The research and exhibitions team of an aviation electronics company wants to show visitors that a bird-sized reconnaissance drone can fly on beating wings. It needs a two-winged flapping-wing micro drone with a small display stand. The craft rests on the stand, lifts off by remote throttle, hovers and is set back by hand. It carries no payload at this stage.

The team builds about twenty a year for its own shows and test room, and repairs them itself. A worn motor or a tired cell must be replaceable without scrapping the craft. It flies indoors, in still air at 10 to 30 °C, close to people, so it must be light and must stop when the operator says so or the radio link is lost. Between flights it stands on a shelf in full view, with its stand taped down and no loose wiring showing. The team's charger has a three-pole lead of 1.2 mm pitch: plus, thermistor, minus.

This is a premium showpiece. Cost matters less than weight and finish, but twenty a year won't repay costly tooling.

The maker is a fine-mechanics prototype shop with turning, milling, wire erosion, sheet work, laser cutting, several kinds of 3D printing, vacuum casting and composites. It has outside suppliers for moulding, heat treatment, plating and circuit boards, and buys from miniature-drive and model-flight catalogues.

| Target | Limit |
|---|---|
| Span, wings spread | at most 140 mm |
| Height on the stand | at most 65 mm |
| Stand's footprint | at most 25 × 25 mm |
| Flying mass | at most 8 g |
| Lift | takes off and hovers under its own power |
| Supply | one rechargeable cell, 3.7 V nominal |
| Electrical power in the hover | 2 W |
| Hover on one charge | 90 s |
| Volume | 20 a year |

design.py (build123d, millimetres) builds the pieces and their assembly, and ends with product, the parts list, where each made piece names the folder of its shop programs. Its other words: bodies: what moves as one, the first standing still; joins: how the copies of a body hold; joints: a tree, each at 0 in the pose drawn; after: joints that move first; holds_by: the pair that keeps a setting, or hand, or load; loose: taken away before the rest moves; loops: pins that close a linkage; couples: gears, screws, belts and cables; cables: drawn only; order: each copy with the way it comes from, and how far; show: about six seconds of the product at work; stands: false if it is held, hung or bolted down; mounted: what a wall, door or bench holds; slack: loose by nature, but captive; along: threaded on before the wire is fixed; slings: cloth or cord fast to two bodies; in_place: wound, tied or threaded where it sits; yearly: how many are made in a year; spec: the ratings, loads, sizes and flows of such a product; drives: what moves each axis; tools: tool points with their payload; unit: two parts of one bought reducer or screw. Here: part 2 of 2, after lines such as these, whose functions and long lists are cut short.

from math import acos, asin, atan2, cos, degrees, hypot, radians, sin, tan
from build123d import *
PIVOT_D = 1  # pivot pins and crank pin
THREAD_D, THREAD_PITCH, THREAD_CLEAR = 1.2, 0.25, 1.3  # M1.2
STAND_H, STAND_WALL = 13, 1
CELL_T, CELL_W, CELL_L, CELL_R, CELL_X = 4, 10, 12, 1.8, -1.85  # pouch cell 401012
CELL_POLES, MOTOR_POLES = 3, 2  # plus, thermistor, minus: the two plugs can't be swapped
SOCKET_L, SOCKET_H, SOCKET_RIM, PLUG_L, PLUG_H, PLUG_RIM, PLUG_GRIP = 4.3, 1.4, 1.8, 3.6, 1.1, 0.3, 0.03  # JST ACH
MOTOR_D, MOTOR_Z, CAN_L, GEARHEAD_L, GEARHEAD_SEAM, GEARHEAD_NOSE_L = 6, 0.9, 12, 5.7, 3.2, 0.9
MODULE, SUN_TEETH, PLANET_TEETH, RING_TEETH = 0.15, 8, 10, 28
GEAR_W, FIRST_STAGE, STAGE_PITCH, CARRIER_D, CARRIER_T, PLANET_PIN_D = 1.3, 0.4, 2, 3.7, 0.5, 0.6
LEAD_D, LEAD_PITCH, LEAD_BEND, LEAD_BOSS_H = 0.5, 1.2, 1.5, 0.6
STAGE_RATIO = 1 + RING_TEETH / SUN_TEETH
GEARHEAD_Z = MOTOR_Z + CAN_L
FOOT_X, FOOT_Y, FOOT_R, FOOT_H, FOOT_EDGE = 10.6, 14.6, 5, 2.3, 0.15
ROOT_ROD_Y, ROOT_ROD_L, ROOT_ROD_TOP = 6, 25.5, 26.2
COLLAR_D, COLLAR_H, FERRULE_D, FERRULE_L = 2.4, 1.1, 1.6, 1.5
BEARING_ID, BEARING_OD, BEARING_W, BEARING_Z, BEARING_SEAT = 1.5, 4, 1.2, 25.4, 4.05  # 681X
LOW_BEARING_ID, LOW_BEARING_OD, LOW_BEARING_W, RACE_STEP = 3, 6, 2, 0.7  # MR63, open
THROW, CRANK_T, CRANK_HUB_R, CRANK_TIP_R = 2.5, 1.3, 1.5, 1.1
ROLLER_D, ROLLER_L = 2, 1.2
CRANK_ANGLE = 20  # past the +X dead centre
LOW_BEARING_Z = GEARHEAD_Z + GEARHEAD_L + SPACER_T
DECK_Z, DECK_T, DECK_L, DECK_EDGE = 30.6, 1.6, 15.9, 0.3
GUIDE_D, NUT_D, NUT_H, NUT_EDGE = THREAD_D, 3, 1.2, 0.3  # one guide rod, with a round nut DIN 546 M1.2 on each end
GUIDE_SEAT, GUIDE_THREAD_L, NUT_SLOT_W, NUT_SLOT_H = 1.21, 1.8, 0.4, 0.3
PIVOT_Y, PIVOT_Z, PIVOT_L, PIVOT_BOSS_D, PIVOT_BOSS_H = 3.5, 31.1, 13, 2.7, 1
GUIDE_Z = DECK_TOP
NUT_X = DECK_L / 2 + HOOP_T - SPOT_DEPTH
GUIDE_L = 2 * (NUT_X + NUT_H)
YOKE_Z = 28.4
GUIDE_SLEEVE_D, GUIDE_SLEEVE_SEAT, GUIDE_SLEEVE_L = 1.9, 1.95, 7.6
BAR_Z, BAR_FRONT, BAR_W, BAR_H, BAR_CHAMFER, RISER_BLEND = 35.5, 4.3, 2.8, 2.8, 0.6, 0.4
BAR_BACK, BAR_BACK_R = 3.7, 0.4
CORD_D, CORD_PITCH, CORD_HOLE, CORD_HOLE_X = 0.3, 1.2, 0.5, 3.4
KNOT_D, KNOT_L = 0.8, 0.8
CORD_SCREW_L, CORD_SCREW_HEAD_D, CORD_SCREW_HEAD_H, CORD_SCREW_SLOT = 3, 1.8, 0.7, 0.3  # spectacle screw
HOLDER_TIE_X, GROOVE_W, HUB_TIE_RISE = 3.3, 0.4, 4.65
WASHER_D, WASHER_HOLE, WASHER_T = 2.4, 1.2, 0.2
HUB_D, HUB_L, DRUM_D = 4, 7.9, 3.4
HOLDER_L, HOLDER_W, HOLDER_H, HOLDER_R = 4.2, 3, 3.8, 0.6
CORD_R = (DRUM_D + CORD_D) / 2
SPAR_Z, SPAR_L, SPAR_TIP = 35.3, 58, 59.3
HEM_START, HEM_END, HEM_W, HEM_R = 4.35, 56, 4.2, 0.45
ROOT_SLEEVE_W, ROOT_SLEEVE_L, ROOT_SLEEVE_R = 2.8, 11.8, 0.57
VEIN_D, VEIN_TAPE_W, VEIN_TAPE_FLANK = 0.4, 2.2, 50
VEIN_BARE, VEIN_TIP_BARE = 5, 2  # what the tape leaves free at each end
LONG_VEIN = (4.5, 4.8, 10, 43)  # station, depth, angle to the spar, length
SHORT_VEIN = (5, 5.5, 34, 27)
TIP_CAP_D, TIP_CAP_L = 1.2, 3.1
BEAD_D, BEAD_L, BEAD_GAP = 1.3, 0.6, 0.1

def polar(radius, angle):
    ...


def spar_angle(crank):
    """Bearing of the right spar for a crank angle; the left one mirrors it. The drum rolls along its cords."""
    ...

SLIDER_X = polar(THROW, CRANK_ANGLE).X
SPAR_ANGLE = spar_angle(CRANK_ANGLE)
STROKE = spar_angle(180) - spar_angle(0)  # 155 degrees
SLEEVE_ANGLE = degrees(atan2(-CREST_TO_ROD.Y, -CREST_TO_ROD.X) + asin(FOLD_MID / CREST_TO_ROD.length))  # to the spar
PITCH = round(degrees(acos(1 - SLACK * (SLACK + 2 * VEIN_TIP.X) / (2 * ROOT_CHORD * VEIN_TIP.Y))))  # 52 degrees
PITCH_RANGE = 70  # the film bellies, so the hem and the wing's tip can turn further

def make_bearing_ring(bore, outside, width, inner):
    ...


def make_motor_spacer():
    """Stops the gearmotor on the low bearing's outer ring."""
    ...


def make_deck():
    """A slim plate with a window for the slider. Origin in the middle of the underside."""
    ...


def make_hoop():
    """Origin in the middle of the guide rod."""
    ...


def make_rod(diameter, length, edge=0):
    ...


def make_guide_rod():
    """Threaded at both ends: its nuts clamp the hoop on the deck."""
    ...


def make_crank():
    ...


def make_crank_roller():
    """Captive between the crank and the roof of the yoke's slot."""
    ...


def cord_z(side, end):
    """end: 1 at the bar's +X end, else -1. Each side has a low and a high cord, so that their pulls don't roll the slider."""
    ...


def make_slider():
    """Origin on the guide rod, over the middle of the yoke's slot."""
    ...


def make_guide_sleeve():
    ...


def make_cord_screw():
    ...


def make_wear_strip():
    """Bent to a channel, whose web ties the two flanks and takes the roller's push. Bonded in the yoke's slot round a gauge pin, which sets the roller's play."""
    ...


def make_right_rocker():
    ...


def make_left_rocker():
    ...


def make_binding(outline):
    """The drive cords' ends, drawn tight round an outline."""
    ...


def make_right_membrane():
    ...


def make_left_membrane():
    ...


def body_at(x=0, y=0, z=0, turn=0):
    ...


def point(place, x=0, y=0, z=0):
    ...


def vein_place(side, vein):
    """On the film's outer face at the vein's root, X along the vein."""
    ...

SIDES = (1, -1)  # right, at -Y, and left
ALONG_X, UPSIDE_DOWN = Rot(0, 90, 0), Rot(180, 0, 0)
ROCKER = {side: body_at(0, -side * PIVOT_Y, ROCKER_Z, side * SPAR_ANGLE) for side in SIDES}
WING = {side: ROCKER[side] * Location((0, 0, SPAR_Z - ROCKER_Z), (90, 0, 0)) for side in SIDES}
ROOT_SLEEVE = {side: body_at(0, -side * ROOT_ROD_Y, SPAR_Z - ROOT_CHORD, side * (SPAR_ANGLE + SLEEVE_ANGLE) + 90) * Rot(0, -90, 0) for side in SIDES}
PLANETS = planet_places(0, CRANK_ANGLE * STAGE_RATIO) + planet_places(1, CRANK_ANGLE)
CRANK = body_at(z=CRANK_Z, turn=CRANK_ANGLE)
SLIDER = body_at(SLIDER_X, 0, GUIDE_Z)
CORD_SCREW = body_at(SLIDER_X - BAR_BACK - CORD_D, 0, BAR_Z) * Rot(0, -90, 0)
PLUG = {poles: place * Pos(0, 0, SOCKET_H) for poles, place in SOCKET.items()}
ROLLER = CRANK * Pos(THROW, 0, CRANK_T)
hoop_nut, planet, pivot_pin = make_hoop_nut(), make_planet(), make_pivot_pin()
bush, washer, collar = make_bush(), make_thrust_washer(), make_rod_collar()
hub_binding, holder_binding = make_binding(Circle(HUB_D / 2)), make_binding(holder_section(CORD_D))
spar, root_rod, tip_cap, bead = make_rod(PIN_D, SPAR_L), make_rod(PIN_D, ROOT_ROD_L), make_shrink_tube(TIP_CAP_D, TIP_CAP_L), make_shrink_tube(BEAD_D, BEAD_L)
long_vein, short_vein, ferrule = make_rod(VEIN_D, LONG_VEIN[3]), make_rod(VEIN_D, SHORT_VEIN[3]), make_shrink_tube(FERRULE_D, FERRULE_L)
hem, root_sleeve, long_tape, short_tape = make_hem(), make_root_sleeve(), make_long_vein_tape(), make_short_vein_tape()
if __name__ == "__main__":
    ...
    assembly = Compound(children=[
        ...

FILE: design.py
        body_at(z=BEARING_Z) * make_bearing_ring(BEARING_ID, BEARING_OD, BEARING_W, False),  # Bearing outer ring-1
        body_at(z=BEARING_Z) * make_bearing_ring(BEARING_ID, BEARING_OD, BEARING_W, True),  # Bearing inner ring-1
        body_at(z=LOW_BEARING_Z) * make_bearing_ring(LOW_BEARING_ID, LOW_BEARING_OD, LOW_BEARING_W, False),  # Low bearing outer ring-1
        body_at(z=LOW_BEARING_Z) * make_bearing_ring(LOW_BEARING_ID, LOW_BEARING_OD, LOW_BEARING_W, True),  # Low bearing inner ring-1
        body_at(z=GEARHEAD_Z + GEARHEAD_L) * make_motor_spacer(),  # Motor spacer-1
        CRANK * make_crank(),  # Crank-1
        CRANK * Pos(THROW, 0, 0) * make_rod(PIVOT_D, CRANK_T + ROLLER_L, 0.1),  # Crank pin-1
        ROLLER * make_crank_roller(),  # Crank roller-1
        body_at(z=DECK_Z) * make_deck(),  # Deck-1
        body_at(-GUIDE_L / 2, 0, GUIDE_Z) * ALONG_X * make_guide_rod(),  # Guide rod-1
        SLIDER * make_slider(),  # Slider-1
        body_at(SLIDER_X, 0, YOKE_Z) * make_wear_strip(),  # Wear strip-1
        SLIDER * Pos(-GUIDE_SLEEVE_L / 2, 0, 0) * ALONG_X * make_guide_sleeve(),  # Guide sleeve-1
        CORD_SCREW * make_cord_screw(),  # Cord screw-1
        CORD_SCREW * Pos(0, 0, -CORD_D / 2) * make_binding(Circle(THREAD_D / 2)),  # Screw binding-1
        *[body_at(0, -side * PIVOT_Y, PIVOT_Z) * pivot_pin for side in SIDES],  # Pivot pin
        *[ROCKER[side] * Pos(0, 0, z) * washer for side in SIDES for z in (-WASHER_T, HUB_L)],  # Thrust washer
        ROCKER[1] * make_right_rocker(),  # Right rocker-1
        ROCKER[-1] * make_left_rocker(),  # Left rocker-1
        *[ROCKER[side] * end * bush for side in SIDES for end in (Pos(), Pos(0, 0, HUB_L) * UPSIDE_DOWN)],  # Bush
        *[ROCKER[side] * Pos(0, 0, HUB_TIE_RISE) * hub_binding for side in SIDES],  # Hub binding
        *[WING[side] * Pos(HOLDER_TIE_X, 0, 0) * ALONG_X * holder_binding for side in SIDES],  # Holder binding
        body_at(z=GUIDE_Z) * make_hoop(),  # Hoop-1
        *[body_at(side * NUT_X, 0, GUIDE_Z) * Rot(0, side * 90, 0) * hoop_nut for side in SIDES],  # Hoop nut
        *[WING[side] * Pos(SPAR_TIP - SPAR_L, 0, 0) * ALONG_X * spar for side in SIDES],  # Spar
        *[WING[side] * Pos(SPAR_TIP - TIP_CAP_L, 0, 0) * ALONG_X * tip_cap for side in SIDES],  # Tip cap
        *[WING[side] * Pos(HEM_START, 0, 0) * hem for side in SIDES],  # Hem
        WING[1] * make_right_membrane(),  # Right membrane-1
        WING[-1] * make_left_membrane(),  # Left membrane-1
        *[vein_place(side, LONG_VEIN) * Pos(0, 0, VEIN_D / 2) * ALONG_X * long_vein for side in SIDES],  # Long vein
        *[vein_place(side, SHORT_VEIN) * Pos(0, 0, VEIN_D / 2) * ALONG_X * short_vein for side in SIDES],  # Short vein
        *[vein_place(side, LONG_VEIN) * Pos(VEIN_BARE, 0, 0) * long_tape for side in SIDES],  # Long vein tape
        *[vein_place(side, SHORT_VEIN) * Pos(VEIN_BARE, 0, 0) * short_tape for side in SIDES],  # Short vein tape
        *[ROOT_SLEEVE[side] * root_sleeve for side in SIDES],  # Root sleeve
        *[body_at(0, -side * ROOT_ROD_Y, ROOT_ROD_TOP - ROOT_ROD_L) * root_rod for side in SIDES],  # Root rod
        *[ROOT_SLEEVE[side] * Pos(x, 0, 0) * ALONG_X * bead for side in SIDES for x in (-BEAD_L - BEAD_GAP, ROOT_SLEEVE_L + BEAD_GAP)],  # Sleeve stop
        *[body_at(0, -side * ROOT_ROD_Y, FOOT_H) * collar for side in SIDES],  # Rod collar
        *[body_at(0, -side * ROOT_ROD_Y, FOOT_H + COLLAR_H) * ferrule for side in SIDES],  # Rod ferrule
    ])

RED, BLACK = "#d02a1c plastic", "black plastic"
GEARMOTOR = "coreless planetary gear motor 6 x 17.7, 20:1, steel gears for 20 mNm, 3.7 V (3 to 4.2), 1.4 ohm, 2380 rpm at 5 mNm, 0.6 A"
BEARING, LOW_BEARING = "miniature ball bearing 681X, 1.5 x 4 x 1.2", "miniature ball bearing MR63, 3 x 6 x 2"
CORD = "braided Vectran cord 0.3, 150 N"  # it doesn't creep
UP, DOWN = [0, 0, 1], [0, 0, -1]
HAND = {1: "right", -1: "left"}
COPY = {1: 1, -1: 2}
NUTS = ["Hoop nut-1", "Hoop nut-2"]
GEARMOTOR_CASE = ["Motor can-1", "Motor magnet-1", "Motor end cap-1", "Gearhead housing-1", "Gearhead nose-1"]
BEAT, CLIMB = 40, 24


def made(name, material, finish, **more):
    return {name: {"folder": name.lower().replace(" ", "_"), "material": material, "finish": finish, **more}}


def bought(name, sold_as, material, finish, grams, **more):
    return {name: {"bought": sold_as, "material": material, "finish": finish, "grams": grams, **more}}


def thread(male, start, end, pitch=THREAD_PITCH):
    return {"male": male, "d": THREAD_D, "pitch": pitch, "from": start, "to": end}


def way(place, x=0, y=0, z=0):
    return list(Vector(point(place, x, y, z)) - place.position)


def wing_copies(side):
    """Names of the copies on one side, by piece."""
    n, hand = COPY[side], HAND[side].capitalize()
    names = {piece: f"{piece}-{n}" for piece in ("Pivot pin", "Hub binding", "Holder binding", "Spar", "Tip cap", "Hem", "Long vein", "Short vein",
                                                 "Long vein tape", "Short vein tape", "Root sleeve", "Root rod", "Rod collar", "Rod ferrule")}
    return names | {"Rocker": f"{hand} rocker-1", "Membrane": f"{hand} membrane-1", "Low bush": f"Bush-{2 * n - 1}", "High bush": f"Bush-{2 * n}",
                    "Low washer": f"Thrust washer-{2 * n - 1}", "High washer": f"Thrust washer-{2 * n}",
                    "Low stop": f"Sleeve stop-{2 * n - 1}", "High stop": f"Sleeve stop-{2 * n}"}


def on_side(side, *pieces):
    return [wing_copies(side).get(piece, piece) for piece in pieces]


def on_both(*pieces):
    return [name for side in SIDES for name in on_side(side, *pieces)]


def rocker_steps(side):
    return [{"put": on_side(side, "Rocker")},
            {"put": on_side(side, "Low bush"), "from": DOWN, "travel": 3},
            {"put": on_side(side, "High bush"), "from": UP, "travel": 3}]


def wing_steps(side):
    """Hem and root sleeve are folded shut where they sit, each round a waxed wire that is drawn out when the seam has set"""
    out = way(WING[side], z=-side)
    return [{"put": on_side(side, "Membrane")},
            *[{"put": on_side(side, piece), "from": out, "travel": 5} for piece in ("Long vein", "Long vein tape", "Short vein", "Short vein tape")],
            {"put": on_side(side, "Hem"), "from": UP, "travel": 6},
            {"put": on_side(side, "Root sleeve"), "from": way(ROOT_SLEEVE[side], y=1), "travel": 4},
            {"put": on_side(side, "Root rod"), "from": DOWN, "travel": 26},
            {"put": on_side(side, "High stop"), "from": UP, "travel": 2},
            *[{"put": on_side(side, piece), "from": DOWN, "travel": 14} for piece in ("Low stop", "Rod ferrule", "Rod collar")]]


def drive_cord(side, end):
    """From its knot through the bar, or from the cord screw round the bar's end; along the bar's flank, round the drum and on to the hitch."""
    rocker, z, reach = f"{HAND[side]} rocker", STAND_H + cord_z(side, end), (HOLDER_TIE_X, HOLDER_W / 2 + CORD_D / 2)
    start_x, start_y = (SLIDER_X + CORD_HOLE_X, BAR_W / 2 - KNOT_L / 2) if end > 0 else (SLIDER_X - BAR_BACK - CORD_D / 2, -THREAD_D / 2)
    line_y = CORD_R - PIVOT_Y
    leave = SPAR_ANGLE - end * degrees(atan2(reach[1], reach[0]) + acos(CORD_R / hypot(*reach)))
    hitch = polar(reach[0], SPAR_ANGLE) + polar(reach[1], SPAR_ANGLE - end * 90)
    route = [("slider", (start_x, start_y), 270), ("slider", (start_x, CORD_D - BAR_W / 2), 270),
             ("slider", (start_x - end * CORD_HOLE, line_y), 90 + end * 90), ("frame", (0, line_y), 90 + end * 90),
             *[(rocker, (at.X, at.Y - PIVOT_Y), leave + end * 90) for at in (polar(CORD_R, leave), hitch)]]
    return {"d": CORD_D, "finish": BLACK, "through": [[body, [x, side * y, z], list(polar(1, side * heading))] for body, (x, y), heading in route]}


def cord_tail(side, hand):
    """From the hitch over the holder to the turn round the hub."""
    hub = polar((HUB_D + CORD_D) / 2, hand * 40)
    ends = [Vector(point(ROCKER[side], *at)) for at in ((HOLDER_TIE_X, hand * HOLDER_W / 5, HOLDER_H), (hub.X, hub.Y, HUB_TIE_RISE))]
    return {"d": CORD_D, "finish": BLACK, "through": [[f"{HAND[side]} rocker", list(at), list((ends[1] - ends[0]).normalized())] for at in ends]}


def lead(poles, pole, start, colour):
    """From the cell's face or the motor's end cap, over the board's top edge, and down into its plug."""
    end = Vector(point(PLUG[poles], (pole - (poles - 1) / 2) * LEAD_PITCH, PLUG_L / 2, -PLUG_H / 2))
    heading = Vector(end.X - start[0], end.Y - start[1]).normalized()
    crest = end - heading * LEAD_BEND + (0, 0, LEAD_BEND)
    first = Vector(start[0], start[1], STAND_H + start[2])
    return {"d": LEAD_D, "finish": colour, "through": [["frame", list(first), list((crest - first).normalized())], ["frame", list(crest), list((crest - first).normalized())], ["frame", list(end), DOWN]]}


def cell_lead(pole, colour):
    return lead(CELL_POLES, pole, (CELL_X + CELL_T / 2, 2 + pole * (LEAD_D + 0.2), -LEAD_D), colour)


def motor_lead(pole, colour):
    return lead(MOTOR_POLES, pole, (LEAD_PITCH * (pole - 0.5), -LEAD_D, MOTOR_Z - LEAD_BOSS_H), colour)


def flap(quarter, height):
    """A quarter of a wingbeat. Each wing trails in mid-stroke and flips at both ends; its root sleeve follows the film."""
    crank, pitch = 90 * quarter, (0, -PITCH, 0, PITCH)[quarter % 4]
    swivel = spar_angle(crank) + polar(SLEEVE_ANGLE, crank).X + pitch / 2 - (SPAR_ANGLE + SLEEVE_ANGLE)
    return {"move": {"crank": crank - CRANK_ANGLE, "right pitch": pitch, "left pitch": pitch, "right root": swivel, "left root": swivel, "take-off": height},
            "seconds": 0.4, "steady": True}


product = {
    "name": "Flapping-wing micro drone",
    "yearly": 20,
    # The stand is stuck to the display. The craft only rests on it, and is in no way tied to it.
    "stands": False, "mounted": ["Stand-1"],
    "pieces": {
        **made("Stand", "resin", BLACK),
        **made("Flight board", "FR4", "green"),
        **made("Cage", "PA12", RED),
        **made("Bearing bridge", "resin", RED),
        **made("Motor spacer", "PA12", RED),
        **made("Deck", "resin", RED),
        **made("Hoop", "resin", RED),
        **made("Slider", "resin", RED),
        **made("Right rocker", "resin", RED),
        **made("Left rocker", "resin", RED),
        **made("Rod collar", "resin", BLACK),
        **made("Crankshaft", "titanium grade 2", "titanium"),
        **made("Crank", "brass C360", "brass"),
        **made("Crank roller", "phosphor bronze", "bronze"),
        **made("Wear strip", "steel C45", "steel"),
        **made("Guide sleeve", "phosphor bronze", "bronze"),
        **made("Guide rod", "stainless spring steel 301", "stainless steel",
               threads=[thread(True, [0, 0, 0], [0, 0, GUIDE_THREAD_L]), thread(True, [0, 0, GUIDE_L], [0, 0, GUIDE_L - GUIDE_THREAD_L])]),
        **made("Pivot pin", "spring steel", "blackened steel"),
        **made("Bush", "brass C360", "brass"),
        **made("Thrust washer", "PTFE", "white plastic"),
        **made("Right membrane", "PET", "clear", flexible=True),
        **made("Left membrane", "PET", "clear", flexible=True),
        **made("Hem", "PET", "clear"),
        **made("Root sleeve", "PET", "clear"),
        **made("Long vein tape", "PET", "clear", flexible=True),
        **made("Short vein tape", "PET", "clear", flexible=True),
        **bought("Motor can", GEARMOTOR, "steel", "nickel", 0.52),
        **bought("Motor magnet", GEARMOTOR, "neodymium", "nickel", 0.6),
        **bought("Motor end cap", GEARMOTOR, "PA6", "white plastic", 0.03),
        **bought("Motor rotor", GEARMOTOR, "steel", "steel", 0.04),
        **bought("Motor winding", GEARMOTOR, "copper", "copper", 0.21),
        **bought("Gearhead housing", GEARMOTOR, "PA6-GF30", "#2a2622 plastic", 0.1),
        **bought("Gearhead nose", GEARMOTOR, "aluminium", "aluminium", 0.07),
        **bought("Planet", GEARMOTOR, "steel", "steel", 0.014),
        **bought("First carrier", GEARMOTOR, "steel", "steel", 0.06),
        **bought("Output carrier", GEARMOTOR, "steel", "steel", 0.16),
        **bought("Bearing outer ring", BEARING, "bearing steel 100Cr6", "steel", 0.06),
        **bought("Bearing inner ring", BEARING, "bearing steel 100Cr6", "steel", 0.02),
        **bought("Low bearing outer ring", LOW_BEARING, "bearing steel 100Cr6", "steel", 0.14),
        **bought("Low bearing inner ring", LOW_BEARING, "bearing steel 100Cr6", "steel", 0.06),
        **bought("Crank pin", "hardened and ground needle roller 1 x 2.5", "bearing steel 100Cr6", "steel", 0.015),
        **bought("Cell", "lithium polymer pouch cell 401012, 3.7 V, 25 mAh, 25C, with protection board and thermistor", "foil pouch, lithium polymer", "silver foil", 0.8),
        **bought("Cell socket", "JST ACH socket BM03B, 3 poles, 2 A", "PA6", "white plastic", 0.04),
        **bought("Cell plug", "JST ACH plug ACHR-03V, 3 poles, 2 A", "PA6", "white plastic", 0.03),
        **bought("Motor socket", "JST ACH socket BM02B, 2 poles, 2 A", "PA6", "white plastic", 0.03),
        **bought("Motor plug", "JST ACH plug ACHR-02V, 2 poles, 2 A", "PA6", "white plastic", 0.02),
        **bought("Spar", "pultruded carbon rod 0.8 x 58", "carbon fibre", BLACK, 0.045),
        **bought("Root rod", "pultruded carbon rod 0.8 x 25.5", "carbon fibre", BLACK, 0.02),
        **bought("Long vein", "pultruded carbon rod 0.4 x 43", "carbon fibre", BLACK, 0.008),
        **bought("Short vein", "pultruded carbon rod 0.4 x 27", "carbon fibre", BLACK, 0.005),
        **bought("Tip cap", "PVC heat-shrink tube 0.8 x 3.1, wall 0.2", "PVC", BLACK, 0.0026),
        **bought("Sleeve stop", "PVC heat-shrink tube 0.8 x 0.6", "PVC", BLACK, 0.001),
        **bought("Rod ferrule", "PVC heat-shrink tube 0.8 x 1.5", "PVC", "white plastic", 0.003),
        # The bindings are the drive cords' own ends: hitched round the holder, tied off round the hub, and turned round the cord screw. Their knots aren't drawn
        **bought("Holder binding", CORD, "fabric", BLACK, 0.002, flexible=True),
        **bought("Hub binding", CORD, "fabric", BLACK, 0.002, flexible=True),
        **bought("Screw binding", CORD, "fabric", BLACK, 0.001, flexible=True),
        **bought("Cord screw", "self-tapping spectacle screw 1.2 x 3, head 1.8, slotted, stainless", "stainless steel 304", "stainless steel", 0.033,
                 threads=[thread(True, [0, 0, 0], [0, 0, -CORD_SCREW_L], -THREAD_PITCH)]),
        **bought("Hoop nut", "slotted round nut DIN 546 M1.2, stainless", "stainless steel 304", "stainless steel", 0.053, threads=[thread(False, [0, 0, 0], [0, 0, NUT_H])]),
    },
    "bodies": {
        "stand": ["Stand-1"],
        "frame": ["Cage-1", "Cell-1", "Flight board-1", "Cell socket-1", "Cell plug-1", "Motor socket-1", "Motor plug-1", *GEARMOTOR_CASE, "Motor spacer-1",
                  "Bearing bridge-1", "Bearing outer ring-1", "Low bearing outer ring-1", "Deck-1", "Guide rod-1", "Hoop-1", *NUTS,
                  *on_both("Pivot pin", "Low washer", "High washer", "Root rod", "Low stop", "High stop", "Rod collar", "Rod ferrule")],
        "rotor": ["Motor rotor-1", "Motor winding-1"],
        "first carrier": ["First carrier-1"],
        **{f"planet {k}": [f"Planet-{k}"] for k in range(1, 7)},
        "crank": ["Output carrier-1", "Crankshaft-1", "Bearing inner ring-1", "Low bearing inner ring-1", "Crank-1", "Crank pin-1"],
        "roller": ["Crank roller-1"],
        "slider": ["Slider-1", "Wear strip-1", "Guide sleeve-1", "Cord screw-1", "Screw binding-1"],
        **{f"{HAND[side]} rocker": on_side(side, "Rocker", "Low bush", "High bush", "Hub binding", "Holder binding", "Spar", "Tip cap") for side in SIDES},
        **{f"{HAND[side]} wing": on_side(side, "Hem", "Membrane", "Long vein", "Short vein", "Long vein tape", "Short vein tape") for side in SIDES},
        **{f"{HAND[side]} root": on_side(side, "Root sleeve") for side in SIDES},
    },
    # Epoxy, except that gearmotor, low bearing, deck, board, spars and shrink tubes take a cyanoacrylate that debonder lets go, the vein tapes their own
    # adhesive, and hem and root sleeve a contact cement that is laid on the membrane's edge only. A dab of varnish locks the nuts and the cord screw.
    # Guide rod, pivot pins, crank pin and wear strip run in synthetic instrument oil.
    "joins": [
        ["Gearhead housing-1", "Cage-1", "glue"], ["Bearing bridge-1", "Cage-1", "glue"], ["Deck-1", "Cage-1", "glue"],
        ["Bearing outer ring-1", "Bearing bridge-1", "glue"], ["Low bearing outer ring-1", "Cage-1", "glue"],
        ["Crank-1", "Crankshaft-1", "press"], ["Crank pin-1", "Crank-1", "press"],
        ["Flight board-1", "Cage-1", "glue"], ["Cell-1", "Cage-1", "snap"],
        ["Cell socket-1", "Flight board-1", "solder"], ["Motor socket-1", "Flight board-1", "solder"],
        ["Cell plug-1", "Cell socket-1", "press"], ["Motor plug-1", "Motor socket-1", "press"],  # each holds by its contacts and a small latch
        *[[copy, "Slider-1", "glue"] for copy in ("Wear strip-1", "Guide sleeve-1")], ["Screw binding-1", "Cord screw-1", "tie"],
        *[on_side(side, *join) for side in SIDES for join in (
            ("Pivot pin", "Deck-1", "glue"), ("Low bush", "Rocker", "glue"), ("High bush", "Rocker", "glue"),
            ("Hub binding", "Rocker", "tie"), ("Holder binding", "Rocker", "tie"), ("Spar", "Rocker", "glue"), ("Tip cap", "Spar", "glue"),
            ("Hem", "Membrane", "glue"), ("Long vein tape", "Membrane", "glue"), ("Short vein tape", "Membrane", "glue"),
            ("Long vein", "Long vein tape", "glue"), ("Short vein", "Short vein tape", "glue"), ("Root sleeve", "Membrane", "glue"),
            ("Root rod", "Cage-1", "glue"), ("Rod collar", "Root rod", "glue"), ("Rod ferrule", "Root rod", "glue"),
            ("Low stop", "Root rod", "glue"), ("High stop", "Root rod", "glue"))],
    ],
    "joints": [
        {"name": "take-off", "type": "slide", "on": "stand", "moves": "frame", "at": point(body_at()), "axis": UP, "range": [0, CLIMB], "loose": True},
        {"name": "crank", "type": "hinge", "on": "frame", "moves": "crank", "at": point(body_at(z=BEARING_Z + BEARING_W / 2)), "axis": UP},
        {"name": "rotor", "type": "hinge", "on": "frame", "moves": "rotor", "at": point(body_at(z=MOTOR_Z + CAN_L / 2)), "axis": UP},
        {"name": "first carrier", "type": "hinge", "on": "frame", "moves": "first carrier", "at": point(body_at(z=GEARHEAD_Z + STAGE_PITCH)), "axis": UP},
        *[{"name": f"planet {k}", "type": "hinge", "on": "first carrier" if k <= 3 else "crank", "moves": f"planet {k}", "at": point(place, z=GEAR_W / 2), "axis": UP}
          for k, place in enumerate(PLANETS, 1)],
        {"name": "slider", "type": "slide", "on": "frame", "moves": "slider", "at": point(SLIDER), "axis": [1, 0, 0],
         "range": [-THROW - SLIDER_X, THROW - SLIDER_X]},
        {"name": "roller", "type": "hinge", "on": "crank", "moves": "roller", "at": point(ROLLER, z=ROLLER_L / 2), "axis": UP},
        *[{"name": f"{HAND[side]} stroke", "type": "hinge", "on": "frame", "moves": f"{HAND[side]} rocker", "at": point(WING[side]), "axis": [0, 0, side],
           "range": [spar_angle(0) - SPAR_ANGLE, spar_angle(180) - SPAR_ANGLE]} for side in SIDES],
        # The air twists the film until it is taut: most at the tip, by PITCH at the short vein, and least at the root
        *[{"name": f"{HAND[side]} pitch", "type": "hinge", "on": f"{HAND[side]} rocker", "moves": f"{HAND[side]} wing", "at": point(WING[side], SPAR_TIP / 2),
           "axis": way(WING[side], side), "range": [-PITCH_RANGE, PITCH_RANGE], "after": {"crank": 90 - CRANK_ANGLE}, "holds_by": "load"} for side in SIDES],
        *[{"name": f"{HAND[side]} root", "type": "hinge", "on": "frame", "moves": f"{HAND[side]} root", "at": point(ROOT_SLEEVE[side], ROOT_SLEEVE_L / 2),
           "axis": [0, 0, side], "slack": True} for side in SIDES],
    ],
    "loops": [{"type": "slot", "between": ["slider", "crank"], "at": point(ROLLER, z=ROLLER_L / 2), "axis": UP, "along": [0, 1, 0]}],
    "couples": [
        *[{"follows": f"{HAND[side]} stroke", "drive": "slider", "ratio": -degrees(1 / CORD_R), "cable": True} for side in SIDES],
        {"follows": "first carrier", "drive": "crank", "ratio": STAGE_RATIO, "between": ["First carrier-1", "Output carrier-1"], "unit": True},
        {"follows": "rotor", "drive": "first carrier", "ratio": STAGE_RATIO, "between": ["Motor rotor-1", "First carrier-1"], "unit": True},
        *[{"follows": f"planet {k}", "drive": joint, "ratio": -RING_TEETH / PLANET_TEETH, "between": [f"Planet-{k}", carrier], "unit": True}
          for k, (joint, carrier) in enumerate(3 * [("first carrier", "First carrier-1")] + 3 * [("crank", "Output carrier-1")], 1)],
    ],
    "slings": [[*on_side(side, "Membrane"), f"{HAND[side]} wing", f"{HAND[side]} root"] for side in SIDES],
    "drives": [{"joint": "crank", "by": ["Motor can-1", "Output carrier-1"], "rated": 0.005, "peak": 0.016, "speed": BEAT * 360, "brake": False}],
    # Lift, by blade elements at a coefficient of 1.4: each wing gives 3.7 g at 40 Hz (3.7 V, 0.6 A), against 6.4 g for the whole craft with cell and board.
    # It hovers at 37 Hz on 0.55 A, for a minute and a half. The motor then loses 0.45 W to the wings' downwash through the duct, and warms by about 30 C.
    # It has throttle only
    "tools": [{"on": on_side(side, "Spar")[0], "at": point(WING[side], SPAR_TIP * 2 / 3), "payload_kg": 0.0037} for side in SIDES],
    # Supply: Cell-1, 3.7 V (3.2 to 4.2), 0.6 A steady, by its red and black leads to Cell socket-1; the white lead is its thermistor. Its own protection board
    # opens on a short or when it is flat. The cell's plug is the main switch; unplugged, it takes the charger's lead.
    # Motor rail: the cell's plus, by the red lead from Motor socket-1; the black lead returns through the MOSFET Q1 (5 A), with D1 as flyback diode. Stalled, it draws 1.7 A.
    # Logic rail: 2.8 V, 15 mA, from the regulator U2 for the radio and processor U1, which pulses Q1 and reads the cell's voltage and thermistor.
    # The stop button is on the remote. U1 also stops the motor when the link is lost or the cell sags or is hot, and R2 holds Q1 off without U1. There is no brake or encoder.
    "cables": [motor_lead(1, "red plastic"), motor_lead(0, BLACK), cell_lead(0, "red plastic"), cell_lead(1, "white plastic"), cell_lead(2, BLACK),
               *[cord(side, end) for side in SIDES for end in (1, -1) for cord in (drive_cord, cord_tail)]],
    "order": [
        {"put": ["Cage-1"]},
        {"group": "crank", "steps": [{"put": ["Crank-1"]}, {"put": ["Crank pin-1"], "from": UP, "travel": 3}]},
        {"group": "bridge", "steps": [{"put": ["Bearing bridge-1"]}, {"put": ["Bearing outer ring-1", "Bearing inner ring-1"], "from": UP, "travel": 3},
                                      {"put": ["Crankshaft-1"], "from": DOWN, "travel": 9}, {"put": ["@crank"], "from": UP, "travel": 3}]},
        {"put": ["@bridge"], "from": UP, "travel": 14},
        {"put": ["Low bearing outer ring-1", "Low bearing inner ring-1"], "from": DOWN, "travel": 35},
        {"put": ["Motor spacer-1"], "from": DOWN, "travel": 33},
        # The gearmotor is bonded while it turns, so that it centres itself in the coupling. It slides out the same way, between the clip's fingers.
        {"put": [*GEARMOTOR_CASE, "Motor rotor-1", "Motor winding-1", "First carrier-1", "Output carrier-1", *[f"Planet-{k}" for k in range(1, 7)]], "from": DOWN, "travel": 36},
        {"put": ["Crank roller-1"], "from": UP, "travel": 4},
        {"group": "slider", "steps": [{"put": ["Slider-1"]}, {"put": ["Wear strip-1"], "from": DOWN, "travel": 2}, {"put": ["Guide sleeve-1"], "from": [1, 0, 0], "travel": 9}]},
        {"group": "deck", "steps": [{"put": ["Deck-1"]}, {"put": on_both("Pivot pin"), "from": UP, "travel": 4},
                                    {"put": ["@slider"], "path": [[-SLIDER_X, 0, 0], [0, 0, -9]]},
                                    {"put": ["Guide rod-1"], "from": [1, 0, 0], "travel": 20}]},
        {"put": ["@deck"], "from": UP, "travel": 5},
        {"put": on_both("Low washer"), "from": UP, "travel": 12},
        *[step for side in SIDES for step in ({"group": f"{HAND[side]} rocker", "steps": rocker_steps(side)},
                                              {"put": [f"@{HAND[side]} rocker"], "from": UP, "travel": 12})],
        {"put": ["Cord screw-1"], "from": [-1, 0, 0], "travel": 4},
        # A gauge holds both rockers in step with the slider while the cords are hitched, and the back ones are drawn to 5 N and pinched.
        {"put": [*on_both("Holder binding", "Hub binding"), "Screw binding-1"], "in_place": "tied"},
        {"put": on_both("High washer"), "from": UP, "travel": 4},
        {"put": ["Hoop-1"], "from": UP, "travel": 16},
        *[{"put": [nut], "from": [side, 0, 0], "travel": 3} for nut, side in zip(NUTS, SIDES)],
        *[step for side in SIDES for step in (
            {"group": f"{HAND[side]} wing", "steps": wing_steps(side)},
            {"put": [f"@{HAND[side]} wing"], "path": [[0, 0, 1.7], [0, -side * 10, 0]]},
            {"put": on_side(side, "Spar"), "from": way(WING[side], 1), "travel": 58},
            {"put": on_side(side, "Tip cap"), "from": way(WING[side], 1), "travel": 5})],
        {"group": "board", "steps": [{"put": ["Flight board-1"]}, {"put": ["Cell socket-1", "Motor socket-1"], "from": [1, 0, 0], "travel": 3}]},
        {"put": ["Cell-1"], "from": DOWN, "travel": 14},
        {"put": ["@board"], "from": DOWN, "travel": 15},  # its tabs straddle the leads of cell and motor
        {"put": ["Cell plug-1", "Motor plug-1"], "from": [1, 0, 0], "travel": 3},
        {"put": ["Stand-1"], "from": DOWN, "travel": 14},
    ],
    "show": [flap(quarter, CLIMB * eighths / 8) for quarter, eighths in enumerate((0, 0, 0, 1, 3, 5, 7, 8, 8, 8, 8, 7, 5, 3, 1, 0), 1)],
    "spec": {
        "grams": 7.5,
        "volts": 3.7, "watts": 2, "run_hours": 0.025,
        "work": [{"drive": "crank", "by": "motor", "out": f"{HAND[side]} stroke", "travel": STROKE, "newtons": 1.6, "rated": 5} for side in SIDES],
        # At full throttle, each time that the wings turn back:
        "loads": [*[{"joint": f"{HAND[side]} stroke", "newton_metres": 0.015} for side in SIDES], {"joint": "crank", "newton_metres": 0.016},
                  {"on": "Crank pin-1", "newtons": 18, "way": [1, 0, 0]}, {"on": "Slider-1", "newtons": 18, "way": [1, 0, 0], "at": point(SLIDER, CORD_HOLE_X, 0, BAR_Z - GUIDE_Z)}],
    },
}
